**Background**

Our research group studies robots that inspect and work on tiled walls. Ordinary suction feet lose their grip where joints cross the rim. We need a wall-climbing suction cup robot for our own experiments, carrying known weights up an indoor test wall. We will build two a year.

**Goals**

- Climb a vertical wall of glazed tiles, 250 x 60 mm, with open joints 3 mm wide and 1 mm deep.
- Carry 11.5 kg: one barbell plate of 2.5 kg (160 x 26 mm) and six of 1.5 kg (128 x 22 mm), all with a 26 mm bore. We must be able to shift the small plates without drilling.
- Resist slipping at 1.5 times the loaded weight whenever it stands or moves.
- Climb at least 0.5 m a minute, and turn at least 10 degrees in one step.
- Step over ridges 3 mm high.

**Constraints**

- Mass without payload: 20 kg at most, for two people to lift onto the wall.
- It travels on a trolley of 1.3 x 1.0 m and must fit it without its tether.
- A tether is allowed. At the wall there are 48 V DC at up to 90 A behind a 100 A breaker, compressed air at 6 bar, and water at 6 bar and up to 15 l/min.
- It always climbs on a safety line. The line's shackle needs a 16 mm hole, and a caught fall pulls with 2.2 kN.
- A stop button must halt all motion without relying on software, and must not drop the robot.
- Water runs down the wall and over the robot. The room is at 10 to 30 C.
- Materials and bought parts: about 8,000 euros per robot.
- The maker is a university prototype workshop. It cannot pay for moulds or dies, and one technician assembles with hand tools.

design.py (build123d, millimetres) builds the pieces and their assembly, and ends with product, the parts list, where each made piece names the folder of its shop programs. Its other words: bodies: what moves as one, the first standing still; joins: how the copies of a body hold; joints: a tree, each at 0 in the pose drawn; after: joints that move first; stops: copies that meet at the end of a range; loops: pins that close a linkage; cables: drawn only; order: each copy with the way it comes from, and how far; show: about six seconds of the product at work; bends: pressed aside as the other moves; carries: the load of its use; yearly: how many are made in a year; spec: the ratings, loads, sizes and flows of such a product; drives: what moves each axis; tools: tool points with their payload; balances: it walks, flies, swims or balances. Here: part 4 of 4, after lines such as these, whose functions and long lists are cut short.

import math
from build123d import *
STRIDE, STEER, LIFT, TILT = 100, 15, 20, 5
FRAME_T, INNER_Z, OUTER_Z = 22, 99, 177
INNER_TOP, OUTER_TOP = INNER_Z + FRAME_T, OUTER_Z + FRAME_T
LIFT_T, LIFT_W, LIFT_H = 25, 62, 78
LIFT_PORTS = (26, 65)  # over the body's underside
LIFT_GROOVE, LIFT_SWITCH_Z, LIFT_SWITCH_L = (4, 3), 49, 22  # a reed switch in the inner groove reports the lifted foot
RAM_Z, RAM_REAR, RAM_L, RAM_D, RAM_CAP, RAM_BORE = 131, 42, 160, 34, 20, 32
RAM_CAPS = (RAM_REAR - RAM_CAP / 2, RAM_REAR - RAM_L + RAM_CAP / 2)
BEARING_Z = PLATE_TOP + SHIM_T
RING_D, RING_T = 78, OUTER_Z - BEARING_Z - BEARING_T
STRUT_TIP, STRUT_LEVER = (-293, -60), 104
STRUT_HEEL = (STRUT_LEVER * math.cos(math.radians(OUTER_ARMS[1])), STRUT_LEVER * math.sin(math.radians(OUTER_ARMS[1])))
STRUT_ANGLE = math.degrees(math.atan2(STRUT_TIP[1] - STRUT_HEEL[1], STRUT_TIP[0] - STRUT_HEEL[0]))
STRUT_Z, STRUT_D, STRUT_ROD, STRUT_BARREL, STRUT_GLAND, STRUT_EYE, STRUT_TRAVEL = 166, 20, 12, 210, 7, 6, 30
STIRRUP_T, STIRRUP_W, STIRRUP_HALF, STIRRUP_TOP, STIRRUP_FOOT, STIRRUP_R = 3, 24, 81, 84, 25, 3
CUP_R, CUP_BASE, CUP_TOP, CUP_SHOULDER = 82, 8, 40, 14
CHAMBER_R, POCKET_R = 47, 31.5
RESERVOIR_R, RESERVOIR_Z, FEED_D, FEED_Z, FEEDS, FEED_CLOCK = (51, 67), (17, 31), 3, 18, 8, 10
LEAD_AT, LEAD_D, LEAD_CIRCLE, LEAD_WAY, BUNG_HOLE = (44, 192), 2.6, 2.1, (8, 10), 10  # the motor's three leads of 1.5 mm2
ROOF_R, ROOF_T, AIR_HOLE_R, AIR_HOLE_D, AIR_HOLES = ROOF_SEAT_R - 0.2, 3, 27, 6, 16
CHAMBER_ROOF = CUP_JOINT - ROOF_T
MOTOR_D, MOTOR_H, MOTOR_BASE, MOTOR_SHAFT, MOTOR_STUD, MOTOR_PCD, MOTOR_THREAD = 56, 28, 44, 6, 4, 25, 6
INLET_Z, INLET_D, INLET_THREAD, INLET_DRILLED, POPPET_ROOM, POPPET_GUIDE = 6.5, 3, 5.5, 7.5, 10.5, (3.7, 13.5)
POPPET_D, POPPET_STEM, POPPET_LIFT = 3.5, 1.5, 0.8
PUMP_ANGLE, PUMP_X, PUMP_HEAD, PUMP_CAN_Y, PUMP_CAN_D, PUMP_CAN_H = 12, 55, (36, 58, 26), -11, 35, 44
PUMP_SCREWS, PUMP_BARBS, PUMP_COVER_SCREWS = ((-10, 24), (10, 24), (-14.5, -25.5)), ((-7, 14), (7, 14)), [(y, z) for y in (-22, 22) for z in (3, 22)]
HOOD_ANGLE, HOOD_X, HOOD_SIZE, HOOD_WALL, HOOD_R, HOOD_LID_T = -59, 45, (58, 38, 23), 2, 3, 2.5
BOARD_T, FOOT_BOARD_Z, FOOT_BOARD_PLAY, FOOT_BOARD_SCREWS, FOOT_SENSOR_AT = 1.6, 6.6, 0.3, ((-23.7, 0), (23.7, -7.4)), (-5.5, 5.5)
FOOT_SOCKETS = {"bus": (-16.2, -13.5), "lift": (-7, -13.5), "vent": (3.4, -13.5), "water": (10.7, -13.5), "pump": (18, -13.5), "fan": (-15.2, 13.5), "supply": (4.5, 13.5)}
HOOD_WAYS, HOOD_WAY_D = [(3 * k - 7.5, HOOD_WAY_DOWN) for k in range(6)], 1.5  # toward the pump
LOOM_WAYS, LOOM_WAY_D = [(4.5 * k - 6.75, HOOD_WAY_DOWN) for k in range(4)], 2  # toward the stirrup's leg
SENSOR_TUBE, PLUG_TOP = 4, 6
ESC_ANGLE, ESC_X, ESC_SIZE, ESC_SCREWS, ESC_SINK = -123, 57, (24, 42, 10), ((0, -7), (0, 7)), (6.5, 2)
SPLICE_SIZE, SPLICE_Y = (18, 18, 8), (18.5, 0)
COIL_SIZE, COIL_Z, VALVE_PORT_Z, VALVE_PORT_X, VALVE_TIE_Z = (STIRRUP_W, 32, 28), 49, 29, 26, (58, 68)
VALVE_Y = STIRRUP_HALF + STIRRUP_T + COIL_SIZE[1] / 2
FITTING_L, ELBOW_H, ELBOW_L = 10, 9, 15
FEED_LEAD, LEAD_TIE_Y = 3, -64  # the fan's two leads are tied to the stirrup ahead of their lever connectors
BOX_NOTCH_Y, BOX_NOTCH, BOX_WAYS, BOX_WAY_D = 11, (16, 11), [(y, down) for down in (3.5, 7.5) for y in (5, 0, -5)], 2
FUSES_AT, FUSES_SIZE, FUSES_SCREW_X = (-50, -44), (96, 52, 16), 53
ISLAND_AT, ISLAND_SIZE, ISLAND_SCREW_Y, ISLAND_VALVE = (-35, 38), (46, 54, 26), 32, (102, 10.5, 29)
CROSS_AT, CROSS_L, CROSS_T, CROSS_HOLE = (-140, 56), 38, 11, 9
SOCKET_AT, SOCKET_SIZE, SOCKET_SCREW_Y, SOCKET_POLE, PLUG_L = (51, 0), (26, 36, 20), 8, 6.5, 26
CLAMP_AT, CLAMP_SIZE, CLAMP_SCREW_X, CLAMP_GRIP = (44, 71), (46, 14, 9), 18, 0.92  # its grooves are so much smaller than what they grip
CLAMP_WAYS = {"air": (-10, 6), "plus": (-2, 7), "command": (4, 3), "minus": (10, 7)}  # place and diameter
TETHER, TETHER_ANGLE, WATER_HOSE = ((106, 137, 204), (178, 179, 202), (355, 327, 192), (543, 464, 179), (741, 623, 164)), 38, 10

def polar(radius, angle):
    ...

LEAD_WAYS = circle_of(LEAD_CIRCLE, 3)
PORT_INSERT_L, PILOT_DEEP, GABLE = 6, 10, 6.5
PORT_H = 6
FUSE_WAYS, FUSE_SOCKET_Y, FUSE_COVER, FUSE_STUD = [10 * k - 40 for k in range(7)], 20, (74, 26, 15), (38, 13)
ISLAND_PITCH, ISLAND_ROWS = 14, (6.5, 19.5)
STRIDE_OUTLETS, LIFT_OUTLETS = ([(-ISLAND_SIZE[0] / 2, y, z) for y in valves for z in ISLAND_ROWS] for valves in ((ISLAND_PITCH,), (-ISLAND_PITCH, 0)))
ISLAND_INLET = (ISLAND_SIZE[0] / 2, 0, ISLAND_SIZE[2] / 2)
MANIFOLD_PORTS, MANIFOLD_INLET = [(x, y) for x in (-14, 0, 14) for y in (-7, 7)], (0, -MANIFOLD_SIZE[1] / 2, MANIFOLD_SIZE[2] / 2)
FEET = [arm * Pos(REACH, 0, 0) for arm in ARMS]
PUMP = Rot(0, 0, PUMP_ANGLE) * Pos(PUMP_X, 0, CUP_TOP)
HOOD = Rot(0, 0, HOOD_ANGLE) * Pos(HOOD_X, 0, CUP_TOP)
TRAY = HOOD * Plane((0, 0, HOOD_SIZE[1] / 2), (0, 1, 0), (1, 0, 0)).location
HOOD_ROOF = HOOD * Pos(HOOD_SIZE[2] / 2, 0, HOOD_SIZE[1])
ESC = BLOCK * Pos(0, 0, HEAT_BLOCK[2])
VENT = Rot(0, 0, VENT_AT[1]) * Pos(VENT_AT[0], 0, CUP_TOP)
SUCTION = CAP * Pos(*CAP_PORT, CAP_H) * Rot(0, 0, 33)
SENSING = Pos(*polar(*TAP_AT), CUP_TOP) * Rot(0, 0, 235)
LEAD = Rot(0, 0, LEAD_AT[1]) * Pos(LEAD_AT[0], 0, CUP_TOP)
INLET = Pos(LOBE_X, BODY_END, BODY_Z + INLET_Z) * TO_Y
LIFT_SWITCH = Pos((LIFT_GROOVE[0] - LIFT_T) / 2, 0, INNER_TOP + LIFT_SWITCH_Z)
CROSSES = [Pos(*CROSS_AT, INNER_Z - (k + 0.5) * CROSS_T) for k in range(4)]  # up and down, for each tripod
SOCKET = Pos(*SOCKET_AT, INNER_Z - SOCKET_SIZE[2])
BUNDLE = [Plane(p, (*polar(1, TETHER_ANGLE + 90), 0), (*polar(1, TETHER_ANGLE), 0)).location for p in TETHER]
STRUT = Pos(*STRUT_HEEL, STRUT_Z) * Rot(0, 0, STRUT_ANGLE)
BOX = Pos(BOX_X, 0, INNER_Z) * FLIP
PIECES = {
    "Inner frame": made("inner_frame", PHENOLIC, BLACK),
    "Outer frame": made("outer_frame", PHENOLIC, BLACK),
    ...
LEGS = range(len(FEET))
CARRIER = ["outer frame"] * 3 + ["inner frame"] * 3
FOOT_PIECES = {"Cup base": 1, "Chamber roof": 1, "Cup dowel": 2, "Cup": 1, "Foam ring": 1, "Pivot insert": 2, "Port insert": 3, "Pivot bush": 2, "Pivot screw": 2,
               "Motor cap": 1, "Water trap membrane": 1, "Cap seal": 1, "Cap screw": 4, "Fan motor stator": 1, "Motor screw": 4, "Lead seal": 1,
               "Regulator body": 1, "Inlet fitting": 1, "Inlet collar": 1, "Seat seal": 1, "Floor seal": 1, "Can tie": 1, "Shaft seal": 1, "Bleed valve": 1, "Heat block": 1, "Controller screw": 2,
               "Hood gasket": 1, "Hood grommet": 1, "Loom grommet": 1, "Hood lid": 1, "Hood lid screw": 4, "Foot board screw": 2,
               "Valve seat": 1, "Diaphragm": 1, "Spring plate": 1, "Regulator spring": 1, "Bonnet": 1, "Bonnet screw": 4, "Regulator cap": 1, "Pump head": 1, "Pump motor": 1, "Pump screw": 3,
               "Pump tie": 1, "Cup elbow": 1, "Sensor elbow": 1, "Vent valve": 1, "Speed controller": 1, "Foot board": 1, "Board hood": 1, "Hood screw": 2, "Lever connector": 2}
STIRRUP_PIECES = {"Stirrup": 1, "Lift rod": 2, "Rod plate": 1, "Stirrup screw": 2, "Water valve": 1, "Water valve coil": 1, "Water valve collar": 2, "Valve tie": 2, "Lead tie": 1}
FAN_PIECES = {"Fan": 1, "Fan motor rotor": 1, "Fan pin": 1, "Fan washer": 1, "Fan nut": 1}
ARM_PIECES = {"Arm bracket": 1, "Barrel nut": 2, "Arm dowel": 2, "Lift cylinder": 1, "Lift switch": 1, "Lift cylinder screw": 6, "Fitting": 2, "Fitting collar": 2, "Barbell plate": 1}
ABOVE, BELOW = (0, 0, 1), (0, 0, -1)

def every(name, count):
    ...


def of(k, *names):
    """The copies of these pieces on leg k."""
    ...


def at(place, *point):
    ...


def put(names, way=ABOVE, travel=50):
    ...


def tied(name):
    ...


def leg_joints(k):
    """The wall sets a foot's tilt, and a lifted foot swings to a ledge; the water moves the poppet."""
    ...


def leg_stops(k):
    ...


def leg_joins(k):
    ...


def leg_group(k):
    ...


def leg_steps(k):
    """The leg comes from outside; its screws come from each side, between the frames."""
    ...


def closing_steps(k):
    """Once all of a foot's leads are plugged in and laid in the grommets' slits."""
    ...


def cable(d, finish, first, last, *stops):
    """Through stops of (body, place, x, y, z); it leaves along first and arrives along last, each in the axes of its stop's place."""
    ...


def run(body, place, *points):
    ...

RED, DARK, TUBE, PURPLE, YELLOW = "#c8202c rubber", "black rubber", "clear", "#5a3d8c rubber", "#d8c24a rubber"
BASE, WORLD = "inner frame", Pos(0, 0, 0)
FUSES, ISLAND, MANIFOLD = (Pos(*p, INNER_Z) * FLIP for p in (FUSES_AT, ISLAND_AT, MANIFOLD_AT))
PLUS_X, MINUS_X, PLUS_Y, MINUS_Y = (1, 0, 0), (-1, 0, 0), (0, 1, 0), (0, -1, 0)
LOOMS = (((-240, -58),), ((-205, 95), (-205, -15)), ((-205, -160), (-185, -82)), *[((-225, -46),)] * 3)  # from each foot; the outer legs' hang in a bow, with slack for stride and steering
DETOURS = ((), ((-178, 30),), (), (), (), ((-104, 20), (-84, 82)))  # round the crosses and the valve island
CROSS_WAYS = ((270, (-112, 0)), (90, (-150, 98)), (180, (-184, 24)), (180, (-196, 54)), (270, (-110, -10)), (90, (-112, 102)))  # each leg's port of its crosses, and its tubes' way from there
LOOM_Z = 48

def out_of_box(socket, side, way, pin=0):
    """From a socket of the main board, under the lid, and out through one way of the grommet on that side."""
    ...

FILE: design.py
def into_hood(k, side, way, socket, pin=0):
    """Through one way of the grommet in that end of the hood, over the other plugs, and down into a socket of the foot board."""
    (y, down), (x0, y0) = (HOOD_WAYS if side > 0 else LOOM_WAYS)[way], FOOT_SOCKETS[socket]
    end, z = HOOD_SIZE[0] / 2, HOOD_SIZE[2] - down
    return run(f"foot {k + 1}", FEET[k] * TRAY, *[(side * (end + out), y, z) for out in (3, -4)], (x0 + pin + 3 * side, y0 - math.copysign(3, y0), z + 1), (x0 + pin, y0, FOOT_BOARD_Z + BOARD_T + PLUG_TOP))


def past_leg(k, way, *points):
    """A lead's last stops on the foot, inside the stirrup's leg, at the height of its way into the hood."""
    z = CUP_TOP + HOOD_SIZE[1] / 2 + LOOM_WAYS[way][0]
    return run(f"foot {k + 1}", FEET[k], *points, (-12, -77, z), (-2, -75, z))


def foot_cables(k):
    f, foot, stirrup = FEET[k], f"foot {k + 1}", f"stirrup {k + 1}"
    hood, roof, tray, pump, esc = f * HOOD, f * HOOD_ROOF, f * TRAY, f * PUMP, f * ESC
    barbs = [run(foot, pump, (x, y, PUMP_HEAD[2] + 6), (x, y + 2, PUMP_HEAD[2] + 22)) for x, y in PUMP_BARBS]
    behind_hood = lambda way, out: run(foot, hood, (-3.2, 4, 23 + 2 * way), (-3, 25, 23 + 2 * way), (3, 32 + out, 19 + 2.6 * way), (14, 36, 11.5 + 3 * way))
    return [
        *[cable(FEED_LEAD, colour, PLUS_X, MINUS_Y, *run(foot, roof, (2, y - 5.6, 3), (16, y - 5.6, 3), (32 + out, y - 16, -6)), *run(foot, f, (24 + out, -80, 52 - 2 * out), (12, -79, 46.5 - out), (0, -75 - out / 2, 46.5 - out)), *run(foot, esc, (6 + out, 21, 3)))
          for colour, y, out in zip((RED, DARK), SPLICE_Y, (3.5, 0))],
        cable(2.5, YELLOW, ABOVE, BELOW, *run(foot, esc, (0, 17, ESC_SIZE[2])), *past_leg(k, 3, (-18, -61, 62), (-21, -70, 66)), *into_hood(k, -1, 3, "fan")),
        *[cable(LEAD_D, colour, PLUS_X, PLUS_Y, *run(foot, f * LEAD, (MOTOR_BASE / 2 - LEAD_AT[0], s * LEAD_D, -11), (x - 7, s * LEAD_D, -10), (x, y, -5), (x, y, 3), (x + 8, y - 3, 20 - x), (22 - x, y + 1, 20 - x)), *run(foot, esc, (-6 * s, -35, 7), (-6 * s, -21, 5)))
          for colour, (x, y), s in zip((YELLOW, RED, DARK), LEAD_WAYS, (0, 1, -1))],
        *[cable(1.6, colour, ABOVE, BELOW, *run(foot, pump, (x, PUMP_CAN_Y, 74), (x * 1.3, PUMP_CAN_Y - 8, 80), (x * 1.2, -32, 62), (4 + x * 0.2, -33, 36)), *into_hood(k, 1, way, "pump", x / 12)) for colour, x, way in ((RED, 12, 4), (DARK, -12, 5))],
        *[cable(1.6, colour, MINUS_X, BELOW, *run(stirrup, f, (-17, VALVE_Y + 4 * s, 72), (-30 - 2 * s, VALVE_Y - 8 + 4 * s, 72)), *run(foot, f, (-36 - s, 50, 72), (-28, 4, 71 + s), (-4, -22, 70 + s)), *behind_hood(way, 0), *into_hood(k, 1, way, "water", s))
          for colour, s, way in ((RED, 1, 3), (DARK, -1, 2))],
        *[cable(1.5, colour, PLUS_Y, BELOW, *run(foot, f * VENT, (s, 6.5, 18)), *run(foot, f, (-31 - s, 32, 64), (-24 - s, 2, 66.5), (-2 - s, -20 - s, 66)), *behind_hood(way, 0), *into_hood(k, 1, way, "vent", s))
          for colour, s, way in ((YELLOW, -1, 1), (DARK, 1, 0))],
        cable(2, DARK, ABOVE, BELOW, *run(CARRIER[k], f * LIFT_SWITCH, (0, 0, LIFT_SWITCH_L), (0, 0, 31), (8, -20, 38), (22, -38, 18), (24, -44, -30)), *past_leg(k, 2, (-10, -68, 112), (-26, -72, 84), (-25, -75, 66)), *into_hood(k, -1, 2, "lift")),  # the reed switch's two cores
        cable(SENSOR_TUBE, TUBE, PLUS_X, BELOW, *run(foot, f * SENSING, (ELBOW_L - 3, 0, ELBOW_H), (ELBOW_L + 2, 0, ELBOW_H)), *run(foot, f, (-47, 4, 57), (-32, -12, 68), (-4, -14, 74), (22, -18, 75)),
              *run(foot, hood, (2, 33, 36), (24, 34, 34), (44, 16, 28)), *run(foot, tray, (FOOT_SENSOR_AT[0] + 3, FOOT_SENSOR_AT[1], 39), *[(*FOOT_SENSOR_AT, z) for z in (28, 22, FOOT_BOARD_Z + 8)])),
        cable(6, TUBE, ABOVE, MINUS_X, *barbs[0], *run(foot, f, (42, 44, 107), (43, 66, 94), (38, 55, 74), (29, 36, 73)), *run(foot, f * SUCTION, (19, 0, ELBOW_H), (ELBOW_L - 3, 0, ELBOW_H))),
        cable(6, TUBE, ABOVE, BELOW, *barbs[1], *run(foot, f, (56, 46, 105), (54, 72, 90), (50, 78, 50))),
        cable(6, TUBE, MINUS_X, BELOW, *run(stirrup, f, *[(x - VALVE_PORT_X, VALVE_Y, VALVE_PORT_Z) for x in (4, -8)], (-64, VALVE_Y - 3, VALVE_PORT_Z - 2)), *run(foot, f * INLET, *[(0, 0, z) for z in (54, 36, 16, 5)])),
    ]


def leg_cables(k):
    """Fan power, board supply, bus, water and air, from under the deck to leg k."""
    f, foot, stirrup, (port, way) = FEET[k], f"foot {k + 1}", f"stirrup {k + 1}", CROSS_WAYS[k]
    bow = lambda y, z: run(BASE, f, *[(a, b + y, z + LOOM_Z) for a, b in LOOMS[k]])
    loom = lambda y, z: run(BASE, WORLD, *[(a - y, b, z + LOOM_Z) for a, b in DETOURS[k]]) + bow(y, z)
    slack = lambda y: [(50, y, 17)] if k else [(40, y + 60, 29), (46, y + 100, 19), (62, y + 96, 9), (56, y + 20, 5)]  # the tail's leads hang in a long loop
    on_stirrup = lambda s: [(s * FEED_LEAD / 2, LEAD_TIE_Y + y, STIRRUP_TOP + FEED_LEAD / 2) for y in (-10, 0, 5)]
    return [
        *[cable(FEED_LEAD, colour, ABOVE, MINUS_X, *run(BASE, FUSES, *[(FUSE_WAYS[k + 1], -s * FUSE_SOCKET_Y, z) for z in (18, 24, 38)]), *loom(2 * s, 4),
                *run(stirrup, f, (-130, 2 * s - 56, 68), (-60, 2 * s - 88, 80), (-14 - s, 2 * s - 92, 86), *on_stirrup(-s), (7 - 2 * s, 2 * s - 48, 97)),
                *run(foot, f * HOOD_ROOF, (14, y + 5.6, 28), *slack(y + 5.6), (28, y + 5.6, 3), (2, y + 5.6, 3))) for colour, s, y in zip((RED, DARK), (1, -1), SPLICE_Y)],
        cable(2.5, DARK, PLUS_Y, BELOW, *run(BASE, FUSES, *[(FUSE_WAYS[k + 1], FUSES_SIZE[1] / 2 + y, FUSES_SIZE[2] / 2 + z) for y, z in ((2, 0), (8, 0), (17, 12), (8, 36))]), *loom(4, 8),
              *past_leg(k, 1, (-130, -50, 64), (-50, -72, 58)), *into_hood(k, -1, 1, "supply")),
        cable(2.5, PURPLE, ABOVE, BELOW, *out_of_box(foot, 1, k), *run(BASE, BOX, (94, BOX_NOTCH_Y, 38)), *loom(0, 8), *past_leg(k, 0, (-130, -54, 60), (-50, -75, 54)), *into_hood(k, -1, 0, "bus")),
        cable(6, TUBE, ABOVE, MINUS_X, *run(BASE, MANIFOLD, *[(*MANIFOLD_PORTS[k], z) for z in (17, 25, 46)]), *loom(0, -6),
              *run(stirrup, f, (-125, -58, 44), (-55, -86, 28), (0, -95, 20), (65, -65, 17), (91, 0, 16), (80, 58, 19), (58, 94, 27), (VALVE_PORT_X - 4, VALVE_Y, VALVE_PORT_Z))),
        *[cable(4, TUBE, PLUS_X, PLUS_Y, *run(BASE, cross * Rot(0, 0, port), (CROSS_L / 2 - 4, 0, 0), (CROSS_L / 2 + 4, 0, 0)), *run(BASE, WORLD, (*way, (cross.position.Z + LOOM_Z) / 2)), *bow(y, 0),
                *run(CARRIER[k], f, (-120, y - 56, 80), (-52, -74, z + 86), (-16, -86, z + INNER_TOP - 4), *[(0, -LIFT_W / 2 - out, z + INNER_TOP) for out in (35, 16, 5)])) for cross, y, z in zip(CROSSES[k // 3 * 2:], (-3, 3), LIFT_PORTS)],
    ]


def in_bundle(first, *place):
    return [(BASE, plane, *place, 0) for plane in BUNDLE[first:]]


def tether(name, finish, place, first, *start):
    """From its start through the clamp, and up into the bundle."""
    x, d = CLAMP_AT[0] + CLAMP_WAYS[name][0], CLAMP_WAYS[name][1]
    clamped = [(x, CLAMP_AT[1] + y, INNER_Z - CLAMP_SIZE[2]) for y in (-9, 0, 9)]
    return cable(d, finish, first, ABOVE, *start, *run(BASE, WORLD, *clamped, (x + 2, 106, 102), (x + 8, 116, 144), (x + 24, 120, 188 + place[1])), *in_bundle(0, *place))


def pole(side, s):
    """A contact's lead, at the back of the plug (side 1) or of the socket (-1)."""
    return BASE, SOCKET, s * SOCKET_POLE, side * SOCKET_SIZE[1] / 2 + PLUG_L * (side > 0), SOCKET_SIZE[2] / 2


def out_of_port(unit_place, port, way):
    return run(BASE, unit_place, *[Vector(port) + Vector(way) * out for out in (1, PORT_H + 2)])


BOX_LEADS = (("ground station", 0), ("supply", -1.25), ("supply", 1.25), ("valve island", 0), ("strut", 0), ("reed switches", 0))
BOX_OUT = [out_of_box(socket, -1, way, pin) for way, (socket, pin) in enumerate(BOX_LEADS)]
WATER_TIED = in_bundle(1, 8.2, 3.4)

# Rails: 48 V at up to 90 A from the isolated ground supply and its 100 A breaker, by 10 m of tether (2 x 10 mm2, silicone, 2.2 V lost) and its connector to the fuse block's studs.
# A fan takes 9.8 A at its rated torque (0.056 N m/A) and 13.3 A at its peak; its controller limits at 14 A. With all six feet running the robot takes 62 A at most, and 83 A with all at their peak.
# Each fan: 48 V through a 20 A fuse and 2.5 mm2 leads, tied to the stirrup, to two lever connectors and the speed controller; three 1.5 mm2 leads go on to the motor.
# The controller's signals are isolated, so no thin lead or board lies in a fan's circuit, or can become its return.
# Foot board: 48 V (0.4 A) by a twin lead of 0.25 mm2 from a 2 A fuse of its own in the fuse block; makes 24 V (1 A) and 5 V; switches pump (0.4 A), water valve (0.2 A) and vent valve (0.06 A);
# reads the chamber's vacuum and the lift's reed switch; commands and enables the speed controller; the purple lead brings bus, ready line and run line from the main board.
# Main board: 48 V through a 3 A fuse; makes 24 V (1 A) and, apart from that, 5 V; drives the island's six coils (0.04 A each) and the strut (0.4 A); reads the strut's potentiometer and the stride cylinder's reed switches.
# Water at 6 bar, 12 l/min at most, by the clear 10 x 8 tube to the manifold and on to the feet; air at 6 bar by the clear 6 x 4 tube to the valve island and on to the cylinders.
# Stop: the button at the ground station opens the loop in the tether's command lead (1 A fuse), which feeds coils, strut and the six run lines: the valves shut, the screw locks,
# and each speed controller loses its enable, with no program in the way. Only a foot that holds the robot, and so covers its fan, runs on: a comparator on its vacuum sensor keeps the enable beyond -35 kPa.
# A foot whose supply fails keeps its vacuum on a tight wall, and loses it over joints; so the robot always climbs on a safety line of 5 kN or more, in the nose arm's eye.
CABLES = [
    *[c for k in LEGS for c in leg_cables(k) + foot_cables(k)],
    tether("plus", RED, (0, 3.5), PLUS_Y, pole(1, -1)),
    tether("minus", DARK, (0, -3.5), PLUS_Y, pole(1, 1)),
    tether("command", PURPLE, (11.5, -2), PLUS_Y, pole(1, 0)),
    tether("air", TUBE, (6.3, -4.6), PLUS_X, *out_of_port(ISLAND, ISLAND_INLET, PLUS_X), *run(BASE, WORLD, (24, 43, 88))),
    cable(WATER_HOSE, TUBE, MINUS_Y, ABOVE, *out_of_port(MANIFOLD, MANIFOLD_INLET, MINUS_Y), *run(BASE, WORLD, (-116, -2, 78), (-50, -4, 68), (30, -8, 66), (91, -6, 70), (123, 35, 94), (140, 105, 149), (150, 155, 190)),
          WATER_TIED[0], *run(BASE, WORLD, (262, 258, 217)), *WATER_TIED[1:]),
    *[cable(7, colour, MINUS_Y, MINUS_X, pole(-1, s), *run(BASE, WORLD, bend), *run(BASE, FUSES, (FUSE_STUD[0] + 16, s * FUSE_STUD[1], FUSES_SIZE[2] + 5.5))) for colour, s, bend in ((RED, -1, (30, -38, 83)), (DARK, 1, (42, -52, 83)))],
    cable(3, PURPLE, ABOVE, PLUS_Y, *BOX_OUT[0], *run(BASE, WORLD, (-140, 6, 64), (-50, 6, 60), (40, -14, 57), (54, -40, 72)), pole(-1, 0)),
    *[cable(2, colour, ABOVE, BELOW, *BOX_OUT[n], *run(BASE, FUSES, (-70, -28, 40), *[(FUSE_WAYS[0], s * FUSE_SOCKET_Y, z) for z in (38, 24, 18)])) for colour, n, s in ((RED, 1, -1), (DARK, 2, 1))],
    cable(3, DARK, ABOVE, PLUS_X, *BOX_OUT[3], *run(BASE, ISLAND, (-90, 22, 38), (-ISLAND_VALVE[0] / 2, ISLAND_PITCH, 40))),
    cable(3, DARK, ABOVE, PLUS_X, *BOX_OUT[4], *run(BASE, WORLD, (-170, 44, 88), (-162, 94, 90), (-130, 118, 132)), *run("outer frame", WORLD, (-60, 134, 156), (-26, 122, 164)), *run("strut barrel", STRUT, (-6, -12, 0), (9, -8, 0))),
    cable(2.5, DARK, ABOVE, PLUS_X, *BOX_OUT[5], *run(BASE, WORLD, (-154, 25, 92), (-140, 28, 110), (-124, 34, 127), (-100, 37, 129), (-74, 26, 130), (-55, 18.5, RAM_Z))),
    *[cable(6, TUBE, MINUS_X, ABOVE, *out_of_port(ISLAND, outlet, MINUS_X), *run(BASE, WORLD, *way, *[(x, RAM_D / 2 + ELBOW_H, z) for z in (INNER_Z - 2, RAM_Z - ELBOW_L + 3)]))
      for x, outlet, way in zip(RAM_CAPS, STRIDE_OUTLETS, (((-84, 7, 91), (-64, -10, 90), (-10, -6, 84), (22, 16, 78)), ((-92, 25, 80),)))],
    *[cable(4, TUBE, MINUS_X, MINUS_X, *out_of_port(ISLAND, outlet, MINUS_X), *run(BASE, ISLAND, (-56, *outlet[1:])), *run(BASE, cross, (CROSS_L / 2 + 2, 0, 0), (CROSS_L / 2 - 4, 0, 0))) for outlet, cross in zip(LIFT_OUTLETS, CROSSES)],
]


def stroke(seconds, turn, **moves):
    return {"move": {**{f"fan {k + 1}": -360 * turn for k in LEGS}, **{name.replace("_", " "): v for name, v in moves.items()}}, "seconds": seconds}


def tripod(first, height):
    return {f"lift_{first + n}": height for n in range(3)}


product = {
    "name": "Six-footed wall-climbing robot with water-ring suction feet",
    "yearly": 2,
    "pieces": PIECES,
    "bodies": {
        "inner frame": ["Inner frame-1"],
        "carriage": ["Carriage plate-1", "Stride rod-1", "Stroke washer-1", "Rod lug-1", "Rod sleeve-1", *every("Rod washer", 2), *every("Rod nut", 2), "Bearing shim-1", "Bearing outer ring-1", "Strut bush-1", "Tip screw-1", *every("Stroke nut", 2), *every("Lug screw", 2),
                     *every("Rail carriage", 4), *every("Sunk carriage screw", 8), *every("Carriage washer", 8), *every("Carriage screw", 8), *every("Bearing screw", 8)],
        "outer frame": ["Outer frame-1", "Bearing inner ring-1", "Strut bush-2", "Heel screw-1", "Heel washer-1", "Heel nut-1", "Large barbell plate-1", *every("Hub ring", 2), *every("Hub screw", 8), *every("Hub tie", 2),
                        *every("Frame washer", 6), *every("Arm screw", 6), *every("Outer plate tie", 6),
                        *[name for k in LEGS[:3] for name in of(k, *ARM_PIECES)]],
        "strut barrel": ["Strut barrel-1", "Strut gland-1"],
        "strut rod": ["Strut rod-1"],
        **{f"{body} {k + 1}": of(k, *names) for k in LEGS for body, names in (("stirrup", STIRRUP_PIECES), ("foot", FOOT_PIECES), ("fan", FAN_PIECES), ("poppet", ["Poppet"]))},
    },
    "joins": [*[join for k in LEGS for join in leg_joins(k)], *[[tie, "Hub ring-2", "tie"] for tie in every("Hub tie", 2)], ["Box tie-1", "Inner frame-1", "tie"],
              *[[tie, "Inner frame-1", "tie"] for tie in every("Plate tie", 6)], *[[tie, "Outer frame-1", "tie"] for tie in every("Outer plate tie", 6)],
              ["Wire loop-1", "Arm bracket-4", "tie"], ["Snap hook-1", "Wire loop-1", "linked"]],
    "joints": [
        # Either tripod may be the lifted one. The legs pass each other at full steering only once the stride is half out.
        {"name": "stride", "type": "slide", "on": "inner frame", "moves": "carriage", "at": [0, 0, RAM_Z], "axis": MINUS_X, "range": [0, STRIDE], "after": {f"lift {n}": LIFT for n in (1, 2, 3)}},
        {"name": "steer", "type": "hinge", "on": "carriage", "moves": "outer frame", "at": [0, 0, BEARING_Z], "axis": ABOVE, "range": [-STEER, STEER], "after": {**{f"lift {n}": LIFT for n in (1, 2, 3)}, "stride": STRIDE / 2}},
        {"name": "strut swing", "type": "hinge", "on": "outer frame", "moves": "strut barrel", "at": [*STRUT_HEEL, STRUT_Z], "axis": ABOVE},
        {"name": "strut", "type": "slide", "on": "strut barrel", "moves": "strut rod", "at": [*STRUT_HEEL, STRUT_Z], "axis": [*polar(1, STRUT_ANGLE), 0], "range": [-STRUT_TRAVEL, STRUT_TRAVEL]},
        *[joint for k in LEGS for joint in leg_joints(k)],
    ],
    "loops": [{"between": ["strut rod", "carriage"], "at": [*STRUT_TIP, STRUT_Z], "axis": ABOVE}],
    "stops": [*[{"joint": "stride", "at": v, "between": ["Stride rod-1", "Stride cylinder-1"]} for v in (0, STRIDE)], *[stop for k in LEGS for stop in leg_stops(k)]],
    "bends": [of(k, "Diaphragm", "Poppet") for k in LEGS],
    "drives": [  # a cylinder's rated force is its pull, and its peak its push; the strut turns the frame through its lever
        {"joint": "stride", "by": ["Stride cylinder-1", "Stride rod-1"], "rated": 415, "peak": 465, "speed": 50},
        {"joint": "steer", "by": ["Strut barrel-1", "Strut rod-1"], "rated": 14, "peak": 15.6, "speed": 5.5},
        *[{"joint": f"lift {k + 1}", "by": of(k, "Lift cylinder", "Lift rod")[:2], "rated": 283, "peak": 377, "speed": 40} for k in LEGS],
        *[{"joint": f"fan {k + 1}", "by": of(k, "Fan motor stator", "Fan motor rotor"), "rated": 0.55, "peak": 0.75, "speed": 36000} for k in LEGS],
    ],
    "tools": [{"on": "Hub ring-2", "at": [0, 0, OUTER_TOP + RING_T], "payload_kg": 11.5}],
    "balances": True,
    "cables": CABLES,
    "order": [
        *[group for k in LEGS for group in leg_group(k)],
        {"group": "stride cylinder", "steps": [{"put": ["Stride cylinder-1", "Stride rod-1"]}, put(every("Stride elbow", 2), PLUS_Y), *[put([name], PLUS_X) for name in ("Stroke nut-1", "Stroke washer-1", "Stroke nut-2")],
                                               *[put([name], MINUS_X) for name in ("Rod nut-1", "Rod washer-1", "Rod sleeve-1", "Rod lug-1", "Rod washer-2", "Rod nut-2")]]},
        {"group": "outer frame", "steps": [{"put": ["Outer frame-1"]}, *[put([f"@bracket {n}"], BELOW) for n in (1, 2, 3)], put(every("Frame washer", 6)), put(every("Arm screw", 6)), put(["Strut bush-2"], BELOW),
                                           put(["Strut barrel-1", "Strut gland-1", "Strut rod-1"], BELOW), put(["Heel screw-1"], BELOW, 60), put(["Heel washer-1"]), put(["Heel nut-1"])]},
        {"put": ["Inner frame-1"]}, *[put([f"@bracket {n}"]) for n in (4, 5, 6)], put(every("Frame washer", 16)[6:], BELOW), put(every("Arm screw", 12)[6:], BELOW),
        put(["@stride cylinder"]), put(every("Stride cylinder screw", 4), BELOW), put(every("Rail bed", 2)), put(every("Rail", 2)), put(every("Rail screw", 10)),
        put(every("Rail carriage", 2), PLUS_X, 110), put(every("Rail carriage", 4)[2:], PLUS_X), put(every("Rail stop", 4)), put(every("Stop screw", 8)),
        put(["Fuse block-1", "Valve island-1", "Water manifold-1", "Control box-1"], BELOW, 70), put(every("Unit screw", 6) + every("Box screw", 2), BELOW, 70),
        *[put([name], BELOW) for name in every("Air cross", 4) + every("Tether clamp", 2)], put(["Tether socket-1", "Tether plug-1"], BELOW), put(every("Cross screw", 2) + every("Tether screw", 4), BELOW, 70),
        put(["Main board-1"], BELOW), put(every("Board screw", 4), BELOW),
        put(["Carriage plate-1"]), put(every("Carriage washer", 8)), put(every("Lug screw", 2) + every("Sunk carriage screw", 8) + every("Carriage screw", 8)), put(["Bearing shim-1", "Strut bush-1"]),
        put(["Bearing outer ring-1", "Bearing inner ring-1"]), put(every("Bearing screw", 8)), put(["Hub ring-1"]), put(["@outer frame"], travel=100), put(["Hub ring-2"]), put(every("Hub screw", 8) + ["Tip screw-1"]),
        *[step for k in LEGS for step in leg_steps(k)],
        # The looms are laid and plugged in now, with hoods and box open.
        *[step for k in LEGS for step in closing_steps(k)],
        put(every("Grommet", 2), BELOW, 20), put(["Lid gasket-1"], BELOW), put(["Box lid-1"], BELOW), put(every("Lid screw", 4), BELOW), tied("Box tie-1"),
        *[put(of(k, "Barbell plate"), MINUS_Y if k == 3 else ABOVE, 110) for k in LEGS], put(["Large barbell plate-1"]), *map(tied, every("Plate tie", 6) + every("Outer plate tie", 6) + every("Hub tie", 2) + every("Tether tie", 3)), put(["Snap hook-1"], MINUS_Y), tied("Wire loop-1"),
    ],
    "show": [  # the lifts go from stop to stop; in use a tripod is vented once the other reports vacuum with its fans at speed, and strides once its reed switches report it lifted
        stroke(0.6, 1, **tripod(1, LIFT)), stroke(1.4, 3, stride=STRIDE), stroke(0.8, 4, steer=12), stroke(0.5, 5, **tripod(1, 0)),
        stroke(0.5, 6, **tripod(4, LIFT)), stroke(0.8, 7, steer=0), stroke(1.4, 9, stride=0), stroke(0.5, 10, **tripod(4, 0)),
    ],
    "carries": [{"on": ["Hub ring-2"], "newtons": 113}],
    "spec": {"grams": 16500, "volts": 48, "watts": 2700,
             "loads": [{"on": "Hub ring-2", "newtons": 113, "way": PLUS_X}],
             "flows": [{"of": "water", "bar": 6, "in": at(FEET[0] * INLET, 0, 0, -INLET_THREAD - 1), "out": at(FEET[0], *polar(CHAMBER_R + 1, FEED_CLOCK), FEED_Z), "open": {"poppet 1": 0}, "shut": {"poppet 1": POPPET_LIFT}, "bore": 2},
                       {"of": "air", "bar": -0.9, "in": at(FEET[0], AIR_HOLE_R, 0, CHAMBER_ROOF + ROOF_T / 2), "out": at(FEET[0] * SUCTION, 0, 0, -PORT_INSERT_L), "bore": 1.5}]},
}
